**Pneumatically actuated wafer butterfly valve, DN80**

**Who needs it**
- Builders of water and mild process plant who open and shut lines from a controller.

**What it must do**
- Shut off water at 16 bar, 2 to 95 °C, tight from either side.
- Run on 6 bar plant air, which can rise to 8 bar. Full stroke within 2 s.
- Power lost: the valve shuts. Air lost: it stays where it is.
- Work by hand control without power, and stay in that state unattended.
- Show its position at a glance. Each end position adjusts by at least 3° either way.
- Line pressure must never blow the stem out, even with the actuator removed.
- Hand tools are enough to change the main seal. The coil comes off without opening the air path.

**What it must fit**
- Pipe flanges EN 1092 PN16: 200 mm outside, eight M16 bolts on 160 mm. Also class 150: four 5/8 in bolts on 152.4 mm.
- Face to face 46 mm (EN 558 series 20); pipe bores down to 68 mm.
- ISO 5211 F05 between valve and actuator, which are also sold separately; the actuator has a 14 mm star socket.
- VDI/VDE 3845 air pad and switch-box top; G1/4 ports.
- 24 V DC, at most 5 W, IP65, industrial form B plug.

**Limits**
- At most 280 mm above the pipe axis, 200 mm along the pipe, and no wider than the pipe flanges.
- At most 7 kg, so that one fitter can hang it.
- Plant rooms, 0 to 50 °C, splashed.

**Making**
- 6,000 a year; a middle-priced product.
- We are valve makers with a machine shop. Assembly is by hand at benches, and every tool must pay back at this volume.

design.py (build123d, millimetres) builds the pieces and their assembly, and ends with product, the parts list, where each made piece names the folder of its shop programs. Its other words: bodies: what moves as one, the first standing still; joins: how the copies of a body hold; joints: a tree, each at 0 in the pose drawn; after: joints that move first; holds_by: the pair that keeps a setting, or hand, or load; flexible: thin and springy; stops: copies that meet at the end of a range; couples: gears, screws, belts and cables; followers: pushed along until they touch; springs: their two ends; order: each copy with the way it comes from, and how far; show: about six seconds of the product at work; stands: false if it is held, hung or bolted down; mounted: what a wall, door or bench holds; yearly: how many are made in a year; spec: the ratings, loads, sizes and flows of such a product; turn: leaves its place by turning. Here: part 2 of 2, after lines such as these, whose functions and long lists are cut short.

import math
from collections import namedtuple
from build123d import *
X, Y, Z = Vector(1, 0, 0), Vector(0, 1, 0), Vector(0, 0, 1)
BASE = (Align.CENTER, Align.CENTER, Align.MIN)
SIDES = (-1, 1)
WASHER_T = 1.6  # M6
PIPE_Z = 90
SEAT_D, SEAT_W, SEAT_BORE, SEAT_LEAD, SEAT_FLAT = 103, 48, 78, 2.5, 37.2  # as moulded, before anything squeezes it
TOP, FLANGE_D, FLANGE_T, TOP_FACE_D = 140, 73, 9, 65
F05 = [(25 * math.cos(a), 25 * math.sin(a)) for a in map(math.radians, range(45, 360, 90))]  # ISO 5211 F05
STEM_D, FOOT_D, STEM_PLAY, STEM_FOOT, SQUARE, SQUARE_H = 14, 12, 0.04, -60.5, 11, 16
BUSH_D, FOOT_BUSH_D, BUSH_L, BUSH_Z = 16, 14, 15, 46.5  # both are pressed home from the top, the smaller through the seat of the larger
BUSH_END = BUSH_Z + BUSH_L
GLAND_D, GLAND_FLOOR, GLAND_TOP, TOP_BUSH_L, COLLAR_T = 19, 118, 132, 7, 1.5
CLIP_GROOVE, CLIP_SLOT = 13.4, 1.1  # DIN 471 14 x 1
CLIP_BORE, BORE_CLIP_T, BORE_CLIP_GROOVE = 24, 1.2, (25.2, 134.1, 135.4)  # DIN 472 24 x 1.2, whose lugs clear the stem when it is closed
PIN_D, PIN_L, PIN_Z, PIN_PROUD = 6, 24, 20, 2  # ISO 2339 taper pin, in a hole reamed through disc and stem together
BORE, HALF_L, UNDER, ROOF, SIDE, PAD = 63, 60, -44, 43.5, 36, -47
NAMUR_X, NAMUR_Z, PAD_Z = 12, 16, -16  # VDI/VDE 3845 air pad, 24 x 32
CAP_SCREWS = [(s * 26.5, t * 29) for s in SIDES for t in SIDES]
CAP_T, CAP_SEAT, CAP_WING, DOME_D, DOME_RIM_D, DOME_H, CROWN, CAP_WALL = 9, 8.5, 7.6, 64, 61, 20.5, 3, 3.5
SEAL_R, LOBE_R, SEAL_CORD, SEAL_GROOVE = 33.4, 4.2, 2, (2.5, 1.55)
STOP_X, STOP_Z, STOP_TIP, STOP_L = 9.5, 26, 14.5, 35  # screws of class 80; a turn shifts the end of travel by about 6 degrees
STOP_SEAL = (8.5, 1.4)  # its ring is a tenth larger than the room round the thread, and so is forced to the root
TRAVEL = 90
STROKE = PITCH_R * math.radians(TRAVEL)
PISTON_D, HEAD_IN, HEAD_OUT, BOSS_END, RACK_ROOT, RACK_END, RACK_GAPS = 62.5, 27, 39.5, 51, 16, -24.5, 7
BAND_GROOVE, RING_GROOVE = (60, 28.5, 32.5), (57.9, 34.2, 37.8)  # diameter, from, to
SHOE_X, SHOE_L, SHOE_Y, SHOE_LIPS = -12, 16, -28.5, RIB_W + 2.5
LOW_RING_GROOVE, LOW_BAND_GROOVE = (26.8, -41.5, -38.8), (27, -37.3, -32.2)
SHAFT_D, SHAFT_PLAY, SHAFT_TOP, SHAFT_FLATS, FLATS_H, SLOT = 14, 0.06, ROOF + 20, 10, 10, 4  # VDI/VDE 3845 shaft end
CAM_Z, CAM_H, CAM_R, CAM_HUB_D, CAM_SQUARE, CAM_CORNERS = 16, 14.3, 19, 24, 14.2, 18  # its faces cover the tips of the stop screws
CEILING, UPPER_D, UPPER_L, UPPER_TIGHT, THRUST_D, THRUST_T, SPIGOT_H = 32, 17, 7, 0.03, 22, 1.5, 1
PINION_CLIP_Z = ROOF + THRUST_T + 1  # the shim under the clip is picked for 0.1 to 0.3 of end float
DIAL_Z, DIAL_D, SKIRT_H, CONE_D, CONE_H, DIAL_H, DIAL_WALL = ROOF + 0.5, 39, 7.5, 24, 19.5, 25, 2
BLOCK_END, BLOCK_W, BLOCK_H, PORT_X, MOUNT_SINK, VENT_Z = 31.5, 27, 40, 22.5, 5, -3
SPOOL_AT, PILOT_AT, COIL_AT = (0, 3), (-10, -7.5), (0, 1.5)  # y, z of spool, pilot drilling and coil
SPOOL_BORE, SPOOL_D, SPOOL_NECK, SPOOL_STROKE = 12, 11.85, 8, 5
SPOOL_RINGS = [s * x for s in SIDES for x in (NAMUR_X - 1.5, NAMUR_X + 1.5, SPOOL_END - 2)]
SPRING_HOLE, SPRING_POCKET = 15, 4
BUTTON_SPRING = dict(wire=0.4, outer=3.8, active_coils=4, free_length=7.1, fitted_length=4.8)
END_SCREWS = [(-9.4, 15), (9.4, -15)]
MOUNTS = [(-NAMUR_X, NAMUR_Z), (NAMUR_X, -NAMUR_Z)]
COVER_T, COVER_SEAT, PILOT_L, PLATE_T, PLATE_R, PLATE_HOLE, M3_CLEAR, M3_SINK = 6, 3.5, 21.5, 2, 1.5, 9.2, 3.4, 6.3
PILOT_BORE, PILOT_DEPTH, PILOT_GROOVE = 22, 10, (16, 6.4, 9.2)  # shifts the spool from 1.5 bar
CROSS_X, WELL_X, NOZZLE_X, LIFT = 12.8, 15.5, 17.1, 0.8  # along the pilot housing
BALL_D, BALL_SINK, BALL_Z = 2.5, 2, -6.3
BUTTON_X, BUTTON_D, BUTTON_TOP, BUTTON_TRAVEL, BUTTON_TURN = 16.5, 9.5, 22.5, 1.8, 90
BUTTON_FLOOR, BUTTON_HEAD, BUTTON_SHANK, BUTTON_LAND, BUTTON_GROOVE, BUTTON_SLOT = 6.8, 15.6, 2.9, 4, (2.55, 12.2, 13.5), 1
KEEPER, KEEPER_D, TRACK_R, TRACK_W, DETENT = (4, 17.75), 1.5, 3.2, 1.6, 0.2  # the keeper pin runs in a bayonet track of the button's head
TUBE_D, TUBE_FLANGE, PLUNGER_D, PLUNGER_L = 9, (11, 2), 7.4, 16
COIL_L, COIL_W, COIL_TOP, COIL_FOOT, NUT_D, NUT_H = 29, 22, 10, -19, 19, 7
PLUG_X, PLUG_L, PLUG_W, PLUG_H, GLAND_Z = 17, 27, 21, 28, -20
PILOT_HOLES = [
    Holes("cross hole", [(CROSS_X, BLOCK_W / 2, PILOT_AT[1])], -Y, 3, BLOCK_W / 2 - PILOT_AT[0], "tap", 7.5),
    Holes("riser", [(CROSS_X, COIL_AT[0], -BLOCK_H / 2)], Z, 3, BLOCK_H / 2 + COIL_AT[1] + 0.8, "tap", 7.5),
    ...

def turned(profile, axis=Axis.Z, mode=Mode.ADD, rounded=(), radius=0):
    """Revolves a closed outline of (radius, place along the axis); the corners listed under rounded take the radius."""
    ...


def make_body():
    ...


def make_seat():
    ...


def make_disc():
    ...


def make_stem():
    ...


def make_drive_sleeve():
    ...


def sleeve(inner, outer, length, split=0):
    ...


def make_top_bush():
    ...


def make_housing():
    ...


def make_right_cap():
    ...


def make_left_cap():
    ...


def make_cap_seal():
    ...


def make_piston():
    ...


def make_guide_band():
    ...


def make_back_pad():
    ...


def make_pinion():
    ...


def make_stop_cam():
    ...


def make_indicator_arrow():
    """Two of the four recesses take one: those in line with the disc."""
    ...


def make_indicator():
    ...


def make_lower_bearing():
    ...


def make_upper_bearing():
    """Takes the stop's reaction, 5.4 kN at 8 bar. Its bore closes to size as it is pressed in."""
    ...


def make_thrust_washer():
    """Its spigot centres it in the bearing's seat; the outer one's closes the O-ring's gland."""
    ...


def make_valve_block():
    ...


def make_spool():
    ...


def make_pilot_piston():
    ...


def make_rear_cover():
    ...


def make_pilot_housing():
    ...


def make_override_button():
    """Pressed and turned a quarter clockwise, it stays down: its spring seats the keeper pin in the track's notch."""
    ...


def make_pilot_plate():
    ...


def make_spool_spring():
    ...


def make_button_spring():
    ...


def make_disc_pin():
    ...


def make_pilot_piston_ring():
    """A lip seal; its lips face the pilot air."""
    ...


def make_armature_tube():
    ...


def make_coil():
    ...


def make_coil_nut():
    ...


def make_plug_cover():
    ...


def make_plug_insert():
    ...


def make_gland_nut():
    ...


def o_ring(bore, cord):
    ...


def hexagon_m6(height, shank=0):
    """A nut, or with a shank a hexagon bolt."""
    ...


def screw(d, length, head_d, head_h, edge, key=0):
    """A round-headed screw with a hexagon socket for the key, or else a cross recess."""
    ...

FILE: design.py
def make_pilot_screw():
    with BuildPart() as part:
        turned([(0, -30), (1.2, -30), (1.5, -29.7), (1.5, 1.5 - M3_SINK / 2), (2.8, 2.8 - M3_SINK / 2), (2.8, 0), (0, 0)])
        for turn in (0, 90):
            Box(3, 0.6, 2.4, rotation=(0, 0, turn), mode=Mode.SUBTRACT)
    return part.part


def make_blanking_screw():
    with BuildPart() as part:
        turned([(0, -6), (1.15, -6), (1.5, -5.65), (1.5, 0), (0, 0)])
        with BuildSketch():
            RegularPolygon(0.75, 6, major_radius=False)
        extrude(amount=-2, mode=Mode.SUBTRACT)
    return part.part


def pin(d, length):
    with BuildPart() as part:
        Cylinder(d / 2, length, align=BASE)
        chamfer(part.edges().filter_by(GeomType.CIRCLE), d / 10)
    return part.part


def make_shaft_circlip():
    inner = CLIP_GROOVE / 2
    with BuildPart() as clip:
        with BuildSketch():
            with Locations((0, 0.4)):
                Circle(inner + 1.7)
            with Locations((0, -inner - 2)):
                Rectangle(10.1, 9)
            Circle(inner + 3.5, mode=Mode.INTERSECT)
            Circle(inner, mode=Mode.SUBTRACT)
            Rectangle(3.3, 2 * inner, align=(Align.CENTER, Align.MAX), mode=Mode.SUBTRACT)
            with Locations((-3.35, -7.8), (3.35, -7.8)):
                Circle(0.85, mode=Mode.SUBTRACT)
        extrude(amount=1)
    return clip.part


def make_bore_circlip():
    outer, lug = BORE_CLIP_GROOVE[0] / 2, 4.4
    with BuildPart() as clip:
        with BuildSketch():
            Circle(outer)
            with Locations((0, -0.5)):
                Circle(outer - 2.1, mode=Mode.SUBTRACT)
            with PolarLocations(outer, 2, -120, 120):
                Rectangle(2 * lug, 4.5)
            Circle(outer, mode=Mode.INTERSECT)
            Rectangle(5.2, 2 * outer, align=(Align.CENTER, Align.MAX), mode=Mode.SUBTRACT)
            with PolarLocations(outer - lug / 2, 2, -120, 120):
                Circle(1, mode=Mode.SUBTRACT)
        extrude(amount=BORE_CLIP_T)
    return clip.part


ACTUATOR_Z = PIPE_Z + TOP - UNDER
BLOCK_Y, BLOCK_Z = PAD - BLOCK_W / 2, ACTUATOR_Z + PAD_Z
O_RINGS = {"Stem ring": (14, 3), "Piston ring": (57.5, 3), "Lower pinion ring": (26, 2), "Upper pinion ring": (14, 1.8), "Stop screw ring": (5, 1.8),
           "Port ring": (16, 1.8), "Spool ring": (8.5, 1.8), "Cover ring": (14, 1.5), "Armature ring": (10.8, 1.5),
           "Pilot feed ring": (3.2, 1), "Button ring": (2.5, 1)}

if __name__ == "__main__":
    valve, actuator, block = Pos(0, 0, PIPE_Z), Pos(0, 0, ACTUATOR_Z), Pos(0, BLOCK_Y, BLOCK_Z)
    to_right, to_left, to_front, down = Rot(0, 90, 0), Rot(0, -90, 0), Rot(90, 0, 0), Rot(180, 0, 0)
    pistons = [actuator, actuator * Rot(0, 0, 180)]
    stops = [actuator * Pos(s * STOP_X, -SIDE, STOP_Z) * to_front * Rot(0, 0, 30) for s in SIDES]
    bolts = [valve * Pos(x, y, TOP - FLANGE_T) * down for x, y in F05]
    spool = block * Pos(SPOOL_STROKE / 2, *SPOOL_AT)
    pilot = block * Pos(BLOCK_END, 0, 0)
    tube = pilot * Pos(PILOT_L, *COIL_AT)
    plug = tube * Pos(PLATE_T + PLUG_X, 0, COIL_FOOT)
    rings = {name: o_ring(*size) for name, size in O_RINGS.items()}
    shim, circlip, thrust, arrow = sleeve(15, 22, 1), make_shaft_circlip(), make_thrust_washer(), make_indicator_arrow()
    piston, band, back_pad, cap_seal = make_piston(), make_guide_band(), make_back_pad(), make_cap_seal()
    cap_screw = screw(6, 20, 10, 6, 0.6, 5)
    middle = lambda cut: (cut[1] + cut[2]) / 2
    assembly = Compound(children=[
        valve * make_body(),  # Body-1
        valve * make_seat(),  # Seat-1
        valve * make_disc(),  # Disc-1
        valve * make_stem(),  # Stem-1
        valve * Pos(0, 0, PIN_Z) * make_disc_pin(),  # Disc pin-1
        valve * Pos(0, 0, -BUSH_END) * sleeve(FOOT_D, FOOT_BUSH_D, BUSH_L, 0.2),  # Foot bush-1
        valve * Pos(0, 0, BUSH_Z) * sleeve(STEM_D, BUSH_D, BUSH_L, 0.2),  # Stem bush-1
        *[valve * Pos(0, 0, GLAND_FLOOR + z) * rings["Stem ring"] for z in (1.7, 5.1)],  # Stem ring
        valve * Pos(0, 0, GLAND_TOP) * down * make_top_bush(),  # Top bush-1
        valve * Pos(0, 0, GLAND_TOP + 0.1) * circlip,  # Shaft circlip-1
        valve * Pos(0, 0, GLAND_TOP + CLIP_SLOT) * shim,  # Shim ring-1
        valve * Pos(0, 0, BORE_CLIP_GROOVE[2] - BORE_CLIP_T) * make_bore_circlip(),  # Bore circlip-1
        valve * Pos(0, 0, TOP) * make_drive_sleeve(),  # Drive sleeve-1
        *[at * sleeve(6.8, 11.8, WASHER_T, 0.4) for at in bolts],  # Spring washer
        *[at * Pos(0, 0, WASHER_T) * hexagon_m6(4, 20) for at in bolts],  # Flange bolt
        actuator * make_housing(),  # Housing-1
        actuator * make_pinion(),  # Pinion-1
        actuator * Pos(0, 0, LOW_BAND_GROOVE[1] + 0.1) * make_lower_bearing(),  # Lower bearing-1
        actuator * Pos(0, 0, middle(LOW_RING_GROOVE)) * rings["Lower pinion ring"],  # Lower pinion ring-1
        actuator * Pos(0, 0, CEILING + SPIGOT_H) * make_upper_bearing(),  # Upper bearing-1
        actuator * Pos(0, 0, (CEILING + UPPER_L + ROOF) / 2) * rings["Upper pinion ring"],  # Upper pinion ring-1
        actuator * Pos(0, 0, CAM_Z) * make_stop_cam(),  # Stop cam-1
        *[actuator * at * thrust for at in (Pos(0, 0, CEILING - THRUST_T), Pos(0, 0, ROOF + THRUST_T) * down)],  # Thrust washer
        actuator * Pos(0, 0, ROOF + THRUST_T) * shim,  # Shim ring-2
        actuator * Pos(0, 0, PINION_CLIP_Z) * circlip,  # Shaft circlip-2
        actuator * Pos(0, 0, DIAL_Z) * make_indicator(),  # Indicator-1
        *[actuator * Pos(0, 0, DIAL_Z) * Rot(0, 0, s * 90) * arrow for s in SIDES],  # Indicator arrow
        actuator * Pos(0, 0, SHAFT_TOP + DIAL_WALL) * screw(6, 16, 10.5, 3.3, 2.7, 4),  # Indicator screw-1
        *[at * piston for at in pistons],  # Piston
        *[at * Pos(BAND_GROOVE[1] + 0.1, 0, 0) * to_right * band for at in pistons],  # Guide band
        *[at * Pos(middle(RING_GROOVE), 0, 0) * to_right * rings["Piston ring"] for at in pistons],  # Piston ring
        *[at * Pos(SHOE_X, 0, 0) * back_pad for at in pistons],  # Back pad
        actuator * Pos(-HALF_L, 0, 0) * make_left_cap(),  # Left cap-1
        actuator * Pos(HALF_L, 0, 0) * make_right_cap(),  # Right cap-1
        *[actuator * Plane.YZ.offset(s * (HALF_L + SEAL_GROOVE[1] / 2)).location * cap_seal for s in SIDES],  # Cap seal
        *[actuator * Pos(s * (HALF_L + CAP_SEAT), y, z) * Rot(0, s * 90, 0) * cap_screw for s in SIDES for y, z in CAP_SCREWS],  # Cap screw
        *[at * Pos(0, 0, STOP_TIP + STOP_L - SIDE) * hexagon_m6(4, STOP_L) for at in stops],  # Stop screw
        *[at * Pos(0, 0, WASHER_T) * hexagon_m6(3.2) for at in stops],  # Lock nut
        *[at * sleeve(6.4, 12, WASHER_T) for at in stops],  # Stop washer
        *[at * Pos(0, 0, -STOP_SEAL[1] / 2) * rings["Stop screw ring"] for at in stops],  # Stop screw ring
        block * make_valve_block(),  # Valve block-1
        *[block * Pos(x, MOUNT_SINK - BLOCK_W / 2, z) * to_front * screw(5, 30, 8.5, 5, 0.5, 4) for x, z in MOUNTS],  # Mounting screw
        *[block * Pos(s * NAMUR_X, BLOCK_W / 2 - 0.7, 0) * to_front * rings["Port ring"] for s in SIDES],  # Port ring
        block * Pos(0, BLOCK_W / 2 - BALL_SINK, BALL_Z) * Sphere(BALL_D / 2),  # Sealing ball-1
        spool * make_spool(),  # Spool-1
        *[spool * Pos(x, 0, 0) * to_right * rings["Spool ring"] for x in sorted(SPOOL_RINGS)],  # Spool ring
        block * Pos(-BLOCK_END - SPRING_POCKET, *SPOOL_AT) * to_right * make_spool_spring(),  # Spool spring-1
        block * Pos(-BLOCK_END, 0, 0) * make_rear_cover(),  # Rear cover-1
        block * Pos(-BLOCK_END - 0.6, *SPOOL_AT) * to_right * rings["Cover ring"],  # Cover ring-1
        *[block * Pos(-BLOCK_END - COVER_SEAT, y, z) * to_left * screw(3, 10, 5.6, 2.4, 1.2) for y, z in END_SCREWS],  # Cover screw
        pilot * make_pilot_housing(),  # Pilot housing-1
        *[pilot * Plane(h.places[0], z_dir=-h.along).offset(-0.5).location * make_blanking_screw() for h in PILOT_HOLES if h.thread],  # Blanking screw
        pilot * Pos(0, *SPOOL_AT) * make_pilot_piston(),  # Pilot piston-1
        pilot * Pos(PILOT_GROOVE[1], *SPOOL_AT) * make_pilot_piston_ring(),  # Pilot piston ring-1
        pilot * Pos(-0.4, *PILOT_AT) * to_right * rings["Pilot feed ring"],  # Pilot feed ring-1
        pilot * Pos(BUTTON_X, 0, 0) * make_override_button(),  # Override button-1
        pilot * Pos(BUTTON_X, 0, middle(BUTTON_GROOVE)) * rings["Button ring"],  # Button ring-1
        pilot * Pos(BUTTON_X, 0, BUTTON_FLOOR) * make_button_spring(),  # Button spring-1
        pilot * Pos(PILOT_L, *KEEPER) * to_left * pin(KEEPER_D, 10),  # Keeper pin-1
        pilot * Plane.YZ.offset(PILOT_L).location * make_pilot_plate(),  # Pilot plate-1
        *[pilot * Pos(PILOT_L + PLATE_T, y, z) * to_right * make_pilot_screw() for y, z in END_SCREWS],  # Pilot screw
        tube * make_armature_tube(),  # Armature tube-1
        pilot * Pos(NOZZLE_X, *COIL_AT) * to_right * sleeve(0, PLUNGER_D, PLUNGER_L),  # Plunger-1
        tube * Pos(-TUBE_FLANGE[1] / 2, 0, 0) * to_right * rings["Armature ring"],  # Armature ring-1
        tube * Pos(PLATE_T, 0, 0) * make_coil(),  # Coil-1
        tube * Pos(PLATE_T + COIL_L, 0, 0) * to_right * make_coil_nut(),  # Coil nut-1
        plug * make_plug_cover(),  # Plug cover-1
        plug * make_plug_insert(),  # Plug insert-1
        plug * Pos(-PLUG_L / 2 - 5, 0, GLAND_Z) * to_left * make_gland_nut(),  # Gland nut-1
        plug * Pos(0, 0, 2.5 - PLUG_H) * down * screw(3, 30, 5.6, 2.4, 1.2),  # Plug screw-1
    ])


def copies(name, count, first=1):
    return [f"{name}-{k}" for k in range(first, first + count)]


def put(what, way, travel):
    return {"put": [what] if isinstance(what, str) else what, "from": list(way), "travel": travel}


def group(name, first, *steps):
    return {"group": name, "steps": [{"put": [first]}, *steps]}


def in_block(x, y, z):
    return [x, BLOCK_Y + y, BLOCK_Z + z]


MADE = {
    "Body": ("stainless steel 316", "stainless steel"), "Seat": ("rubber EPDM", "black rubber"), "Disc": ("stainless steel 316", "stainless steel"),
    "Stem": ("stainless steel 420", "stainless steel"), "Top bush": ("acetal (POM)", "white plastic"),
    "Housing": ("aluminium 6063-T6", "aluminium"), "Left cap": ("aluminium A380", "#e8391c paint"), "Right cap": ("aluminium A380", "#e8391c paint"),
    "Cap seal": ("rubber NBR", "black rubber"), "Piston": ("aluminium A380", "aluminium"), "Guide band": ("acetal (POM)", "white plastic"),
    "Back pad": ("acetal (POM)", "white plastic"), "Pinion": ("alloy steel 42CrMo4", "nickel"), "Stop cam": ("sintered steel", "steel"),
    "Lower bearing": ("acetal (POM)", "white plastic"), "Upper bearing": ("phosphor bronze", "bronze"), "Thrust washer": ("acetal (POM)", "white plastic"),
    "Indicator": ("PP", "black plastic"), "Valve block": ("aluminium 6061-T6", "black anodised"), "Spool": ("aluminium 6061-T6", "aluminium"),
    "Spool spring": ("stainless steel 304", "stainless steel"), "Rear cover": ("zinc", "black paint"), "Pilot housing": ("PA6-GF30", "#26262a plastic"),
    "Pilot piston": ("acetal (POM)", "white plastic"), "Override button": ("acetal (POM)", "#2038a0 plastic"), "Button spring": ("stainless steel 304", "stainless steel"),
    "Pilot plate": ("steel DC01", "zinc steel"), "Drive sleeve": ("sintered stainless steel", "stainless steel"), "Indicator arrow": ("PP", "#ead94c plastic"),
}
FLAGS = {"Guide band": {"flexible": True}, "Lower bearing": {"flexible": True}}  # the split rings spring into their grooves
STAINLESS = {"Blanking screw": "ISO4026 M3x6", "Flange bolt": "ISO4017 M6x20", "Cap screw": "ISO4762 M6x20", "Stop screw": "ISO4017 M6x35", "Lock nut": "ISO4035 M6",
             "Stop washer": "ISO7089 M6", "Mounting screw": "ISO4762 M5x30", "Sealing ball": "BALL 2.5", "Cover screw": "ISO7045 M3x10",
             "Plug screw": "ISO7045 M3x30", "Keeper pin": "ISO2338 1.5x10", "Indicator screw": "ISO7380 M6x16"}
ARMATURE, PLUG = "solenoid armature 9 mm, 3/2 normally closed, with sprung plunger", "valve plug, industrial form B, 2 poles and earth, with gasket and cable gland"
NUT_SEAT = PLATE_T + COIL_L

product = {
    "name": "Pneumatic wafer butterfly valve DN80 PN16",
    "yearly": 6000,
    "pieces": {
        **{name: {"folder": name.lower().replace(" ", "_"), "material": material, "finish": finish, **FLAGS.get(name, {})}
           for name, (material, finish) in MADE.items()},
        **{name: {"bought": size, "material": "stainless steel 304", "finish": "stainless steel"} for name, size in STAINLESS.items()},
        **{name: {"bought": f"ORING {bore}x{cord}", "material": "rubber EPDM" if name == "Stem ring" else "rubber NBR"} for name, (bore, cord) in O_RINGS.items()},
        "Pilot screw": {"bought": "countersunk cross-recess screw DIN 965 M3 x 30", "material": "stainless steel 304", "finish": "stainless steel", "grams": 1.5,
                        "threads": [{"male": True, "d": 3, "pitch": 0.5, "from": [0, 0, -2], "to": [0, 0, -30]}]},
        "Disc pin": {"bought": "taper pin ISO 2339 A 6 x 24, A4", "material": "stainless steel 316", "finish": "stainless steel", "grams": 5.8},
        "Pilot piston ring": {"bought": "pneumatic piston lip seal (U-cup) 22 x 16 x 2.55", "material": "rubber NBR", "finish": "black rubber", "grams": 0.4},
        **{name: {"bought": f"wrapped composite bush {size}, stainless back", "material": "stainless steel strip with sintered bronze and PTFE lining",
                  "finish": "stainless steel", "grams": grams} for name, size, grams in (("Stem bush", "14 x 16 x 15", 5.3), ("Foot bush", "12 x 14 x 15", 4.6))},
        "Shaft circlip": {"bought": "shaft circlip DIN 471 14 x 1, groove 13.4 x 1.1", "material": "stainless spring steel 301", "finish": "stainless steel", "grams": 0.65, "flexible": True},
        "Bore circlip": {"bought": "bore circlip DIN 472 24 x 1.2, groove 25.2 x 1.3", "material": "stainless spring steel 301", "finish": "stainless steel", "grams": 1.5, "flexible": True},
        "Shim ring": {"bought": "shim ring 15 x 22 x 1, stainless, DIN 988", "material": "stainless steel 304", "finish": "stainless steel", "grams": 1.6},
        "Spring washer": {"bought": "spring lock washer M6, DIN 127 B, 6.1 x 11.8 x 1.6", "material": "stainless steel", "finish": "stainless steel", "grams": 0.9},
        "Armature tube": {"bought": ARMATURE, "material": "stainless steel", "finish": "stainless steel", "grams": 13,
                          "threads": [{"male": True, "d": 8, "pitch": 0.75, "from": [NUT_SEAT - 1, 0, 0], "to": [NUT_SEAT + 5, 0, 0]}]},
        "Plunger": {"bought": ARMATURE, "material": "stainless steel", "finish": "stainless steel", "grams": 5},
        "Coil": {"bought": "solenoid valve coil 22 mm, 24 V DC 3 W, IP65", "material": "pa6 over copper", "finish": "#222226 plastic", "grams": 55,
                 "threads": [{"male": False, "d": 3, "pitch": 0.5, "from": [PLUG_X, 0, COIL_FOOT], "to": [PLUG_X, 0, COIL_FOOT + 6]}]},
        "Coil nut": {"bought": "fluted coil nut M8x0.75, vented", "material": "acetal", "finish": "#222226 plastic", "grams": 2,
                     "threads": [{"male": False, "d": 8, "pitch": 0.75, "from": [0, 0, 0], "to": [0, 0, NUT_H - 1.2]}]},
        "Plug cover": {"bought": PLUG, "material": "PC", "finish": "clear", "grams": 7},
        "Plug insert": {"bought": PLUG, "material": "PA6", "finish": "white plastic", "grams": 9},
        "Gland nut": {"bought": PLUG, "material": "PA6", "finish": "#e6e6e6 plastic", "grams": 2},
    },
    "bodies": {
        "frame": [],
        "rotor": ["Pinion-1", "Drive sleeve-1", "Stem-1", "Disc-1", "Disc pin-1", "Stop cam-1", "Indicator-1", *copies("Indicator arrow", 2), "Indicator screw-1",
                  "Lower bearing-1", "Lower pinion ring-1", *copies("Shaft circlip", 2)],
        **{f"{side} piston": [f"{name}-{k}" for name in ("Piston", "Guide band", "Piston ring", "Back pad")] for k, side in ((1, "right"), (2, "left"))},
        "spool": ["Spool-1", *copies("Spool ring", 6)],
        "pilot piston": ["Pilot piston-1", "Pilot piston ring-1"],
        "button": ["Override button-1", "Button ring-1"],
        "plunger": ["Plunger-1"],
    },
    "joins": [
        ["Stem bush-1", "Body-1", "press"], ["Foot bush-1", "Body-1", "press"],  # sold oversize for an H7 bore; drawn as fitted
        ["Disc pin-1", "Disc-1", "press"], ["Disc pin-1", "Stem-1", "press"], ["Upper bearing-1", "Housing-1", "press"],
        *[[name, "Indicator-1", "press"] for name in copies("Indicator arrow", 2)],
        ["Sealing ball-1", "Valve block-1", "press"],  # the actuator's pad covers it
        *[[name, "Pilot housing-1", "glue"] for name in copies("Blanking screw", 2)],  # thread sealant
        ["Indicator screw-1", "Pinion-1", "glue"],  # thread locker: the screw is only run up to the plastic, and the flats carry the turn
        *[[name, "Valve block-1", "glue"] for name in copies("Pilot screw", 2)],  # thread locker
    ],
    "joints": [
        {"name": "disc", "type": "hinge", "on": "frame", "moves": "rotor", "at": [0, 0, ACTUATOR_Z], "axis": Z, "range": [0, TRAVEL]},
        {"name": "right piston", "type": "slide", "on": "frame", "moves": "right piston", "at": [HEAD_IN, 0, ACTUATOR_Z], "axis": X, "range": [0, STROKE]},
        {"name": "left piston", "type": "slide", "on": "frame", "moves": "left piston", "at": [-HEAD_IN, 0, ACTUATOR_Z], "axis": -X, "range": [0, STROKE]},
        {"name": "pilot", "type": "slide", "on": "frame", "moves": "pilot piston", "at": in_block(BLOCK_END, *SPOOL_AT), "axis": -X, "range": [0, SPOOL_STROKE], "holds_by": "load"},
        {"name": "spool", "type": "slide", "on": "frame", "moves": "spool", "at": in_block(0, *SPOOL_AT), "axis": -X, "range": [0, SPOOL_STROKE]},
        {"name": "override", "type": "turn-slide", "on": "frame", "moves": "button", "at": in_block(BLOCK_END + BUTTON_X, 0, BLOCK_H / 2), "axis": -Z,
         "range": {"slide": [0, BUTTON_TRAVEL], "turn": [0, BUTTON_TURN]}, "after": {"override.slide": BUTTON_TRAVEL}, "holds_by": ["Override button-1", "Keeper pin-1"]},
        {"name": "plunger", "type": "slide", "on": "frame", "moves": "plunger", "at": in_block(BLOCK_END + PILOT_L, *COIL_AT), "axis": X, "range": [0, LIFT]},
    ],
    "stops": [  # each stop screw sets its end by 5 degrees either way and is held by its lock nut; here they stand as set
        {"joint": "disc", "at": 0, "between": ["Stop cam-1", "Stop screw-2"]},
        {"joint": "disc", "at": TRAVEL, "between": ["Stop cam-1", "Stop screw-1"]},
        {"joint": "pilot", "at": 0, "between": ["Pilot piston-1", "Pilot housing-1"]},
        {"joint": "pilot", "at": SPOOL_STROKE, "between": ["Pilot piston-1", "Valve block-1"]},
        {"joint": "override.slide", "at": 0, "between": ["Override button-1", "Keeper pin-1"]},
        {"joint": "override.slide", "at": BUTTON_TRAVEL, "between": ["Override button-1", "Pilot housing-1"]},
    ],
    "couples": [{"follows": f"{side} piston", "drive": "disc", "ratio": STROKE / TRAVEL, "between": [f"Piston-{k}", "Pinion-1"]} for k, side in ((1, "right"), (2, "left"))],
    "followers": [{"joint": "spool", "between": ["Spool-1", "Pilot piston-1"], "toward": -1},
                  {"joint": "plunger", "between": ["Plunger-1", "Override button-1"], "toward": -1}],
    "springs": [
        {"copy": "Spool spring-1", "from": ["frame", in_block(-BLOCK_END - SPRING_POCKET, *SPOOL_AT)], "to": ["spool", in_block(SPOOL_STROKE + SPRING_HOLE - BLOCK_END, *SPOOL_AT)]},
        {"copy": "Button spring-1", "from": ["frame", in_block(BLOCK_END + BUTTON_X, 0, BUTTON_FLOOR)],
         "to": ["button", in_block(BLOCK_END + BUTTON_X, 0, BUTTON_FLOOR + BUTTON_SPRING["fitted_length"])]},
    ],
    "order": [
        {"put": ["Body-1"]}, put("Foot bush-1", Z, 210), put("Stem bush-1", Z, 100), put("Seat-1", X, 60), put("Disc-1", X, 50),  # the disc goes in edgewise and is then turned
        put("Stem-1", Z, 210), put("Disc pin-1", X, 40), put("Stem ring-1", Z, 45), put("Stem ring-2", Z, 45), put("Top bush-1", Z, 40),
        put("Shaft circlip-1", Z, 30), put("Shim ring-1", Z, 30), put("Bore circlip-1", Z, 30), put("Drive sleeve-1", Z, 20),
        group("pinion", "Pinion-1", put("Lower bearing-1", -Z, 20), put("Lower pinion ring-1", -Z, 20)),
        *[group(f"piston {k}", f"Piston-{k}", put(f"Guide band-{k}", s * X, 30), put(f"Piston ring-{k}", s * X, 30), put(f"Back pad-{k}", -s * Y, 10)) for k, s in ((1, 1), (2, -1))],
        *[group(f"stop {k}", f"Stop screw-{k}", put(f"Lock nut-{k}", Y, 40), put(f"Stop washer-{k}", Y, 40), put(f"Stop screw ring-{k}", Y, 40)) for k in (1, 2)],
        group("actuator", "Housing-1", put("Upper bearing-1", Z, 15), put("Thrust washer-1", -Z, 90),
              {"put": ["Stop cam-1"], "path": [[0, 0, -15], [80, 0, 0]]}, put("@pinion", -Z, 115), put("Upper pinion ring-1", Z, 30),
              put("Thrust washer-2", Z, 25), put("Shim ring-2", Z, 25), put("Shaft circlip-2", Z, 25), put("@piston 1", X, 90), put("@piston 2", -X, 90),  # both are drawn in together by turning the pinion
              put("Cap seal-1", -X, 10), put("Left cap-1", -X, 20), put(copies("Cap screw", 4), -X, 25),
              put("Cap seal-2", X, 10), put("Right cap-1", X, 20), put(copies("Cap screw", 4, 5), X, 25),
              put("@stop 1", -Y, 40), put("@stop 2", -Y, 40), put("Indicator-1", Z, 25), put("Indicator screw-1", Z, 25), put(copies("Indicator arrow", 2), Z, 15)),
        put("@actuator", Z, 25),
        *[{"put": [f"{name}-{k}"], "path": [-22 * Z, 3 * x * X]} for name in ("Spring washer", "Flange bolt") for k, (x, _) in enumerate(F05, 1)],
        group("spool", "Spool-1", *[put(f"Spool ring-{k}", -X, 30) for k in (3, 2, 1)], *[put(f"Spool ring-{k}", X, 30) for k in (4, 5, 6)]),
        group("pilot piston", "Pilot piston-1", put("Pilot piston ring-1", X, 10)),
        group("button", "Override button-1", put("Button ring-1", -Z, 15)),
        group("pilot", "Pilot housing-1", put("Blanking screw-1", Y, 10), put("Blanking screw-2", -Z, 10), put("Button spring-1", Z, 20), put("@button", Z, 20), put("Keeper pin-1", X, 15),
              put("@pilot piston", -X, 15), put("Armature ring-1", X, 10), put(["Armature tube-1", "Plunger-1"], X, 10)),
        group("solenoid valve", "Valve block-1", put("Sealing ball-1", Y, 10), put("@spool", X, 65), put("Spool spring-1", -X, 30),
              put("Cover ring-1", -X, 10), put("Rear cover-1", -X, 15), put(copies("Cover screw", 2), -X, 15),
              put("Pilot feed ring-1", X, 10), put("@pilot", X, 15), put("Pilot plate-1", X, 45), put(copies("Pilot screw", 2), X, 35),
              put("Coil-1", X, 40), put("Coil nut-1", X, 10), put(["Plug cover-1", "Plug insert-1", "Gland nut-1"], -Z, 15), put("Plug screw-1", -Z, 35),
              put(copies("Port ring", 2), Y, 10)),
        put("@solenoid valve", -Y, 20), put(copies("Mounting screw", 2), -Y, 35),
    ],
    "show": [{"move": {joint: to}, "seconds": seconds} for joint, to, seconds in (
        ("override.slide", BUTTON_TRAVEL, 0.3), ("override.turn", BUTTON_TURN, 0.3), ("pilot", SPOOL_STROKE, 0.3), ("disc", TRAVEL, 2.1),
        ("override.turn", 0, 0.3), ("override.slide", 0, 0.3), ("pilot", 0, 0.3), ("disc", 0, 2.1))],
    "stands": False,
    "mounted": ["Body-1"],  # clamped between the pipe's flanges
    "spec": {
        "volts": 24, "watts": 3,
        "mates": [["Body-1", "wafer valve 80"], ["Body-1", "F05 valve top"], ["Housing-1", "F05 actuator"], ["Housing-1", "NAMUR pad"], ["Valve block-1", "NAMUR valve"],
                  *[["Valve block-1", "G1/4 port", in_block(x, 0, -BLOCK_H / 2), -Z] for x in (-PORT_X, 0, PORT_X)],
                  *[["Housing-1", "G1/4 port", [s * NAMUR_X, PAD, BLOCK_Z], -Y] for s in SIDES]],
        "work": [{"drive": "right piston", "by": "fluid", "out": "disc", "travel": TRAVEL, "newtons": 29000, "rated": round(2 * 0.6 * math.pi * BORE**2 / 4)}],
        "loads": [{"in": "Body-1", "bar": 16}, {"in": "Housing-1", "bar": 8}, {"in": "Valve block-1", "bar": 8}, {"joint": "disc", "newton_metres": 29},
                  {"on": "Disc-1", "newtons": round(1.6 * math.pi * SEAT_BORE**2 / 4), "way": X}],
        "flows": [
            {"of": "water", "bar": 16, "in": [-20, 20, PIPE_Z], "out": [20, 20, PIPE_Z], "open": {"disc": TRAVEL}, "shut": {"disc": 0}, "bore": 25},
            {"of": "air", "bar": 8, "in": in_block(0, 0, -17), "out": [-NAMUR_X, -20, BLOCK_Z - 2], "open": {"pilot": SPOOL_STROKE}, "shut": {"pilot": 0}, "bore": 3},
            *[{"of": "air", "bar": 8, "in": in_block(0, 0, -17), "out": [s * (HALF_L + 5), 0, ACTUATOR_Z], "open": {"pilot": 0}, "shut": {"pilot": SPOOL_STROKE}, "bore": 3} for s in SIDES],
            {"of": "air", "bar": 8, "in": [-NAMUR_X, -20, BLOCK_Z - 2], "out": in_block(-PORT_X, 0, -17), "open": {"pilot": 0}, "shut": {"pilot": SPOOL_STROKE}, "bore": 3},
            {"of": "air", "bar": 8, "in": [HALF_L + 5, 0, ACTUATOR_Z], "out": in_block(PORT_X, 0, -17), "open": {"pilot": SPOOL_STROKE}, "shut": {"pilot": 0}, "bore": 3},
        ],
    },
}
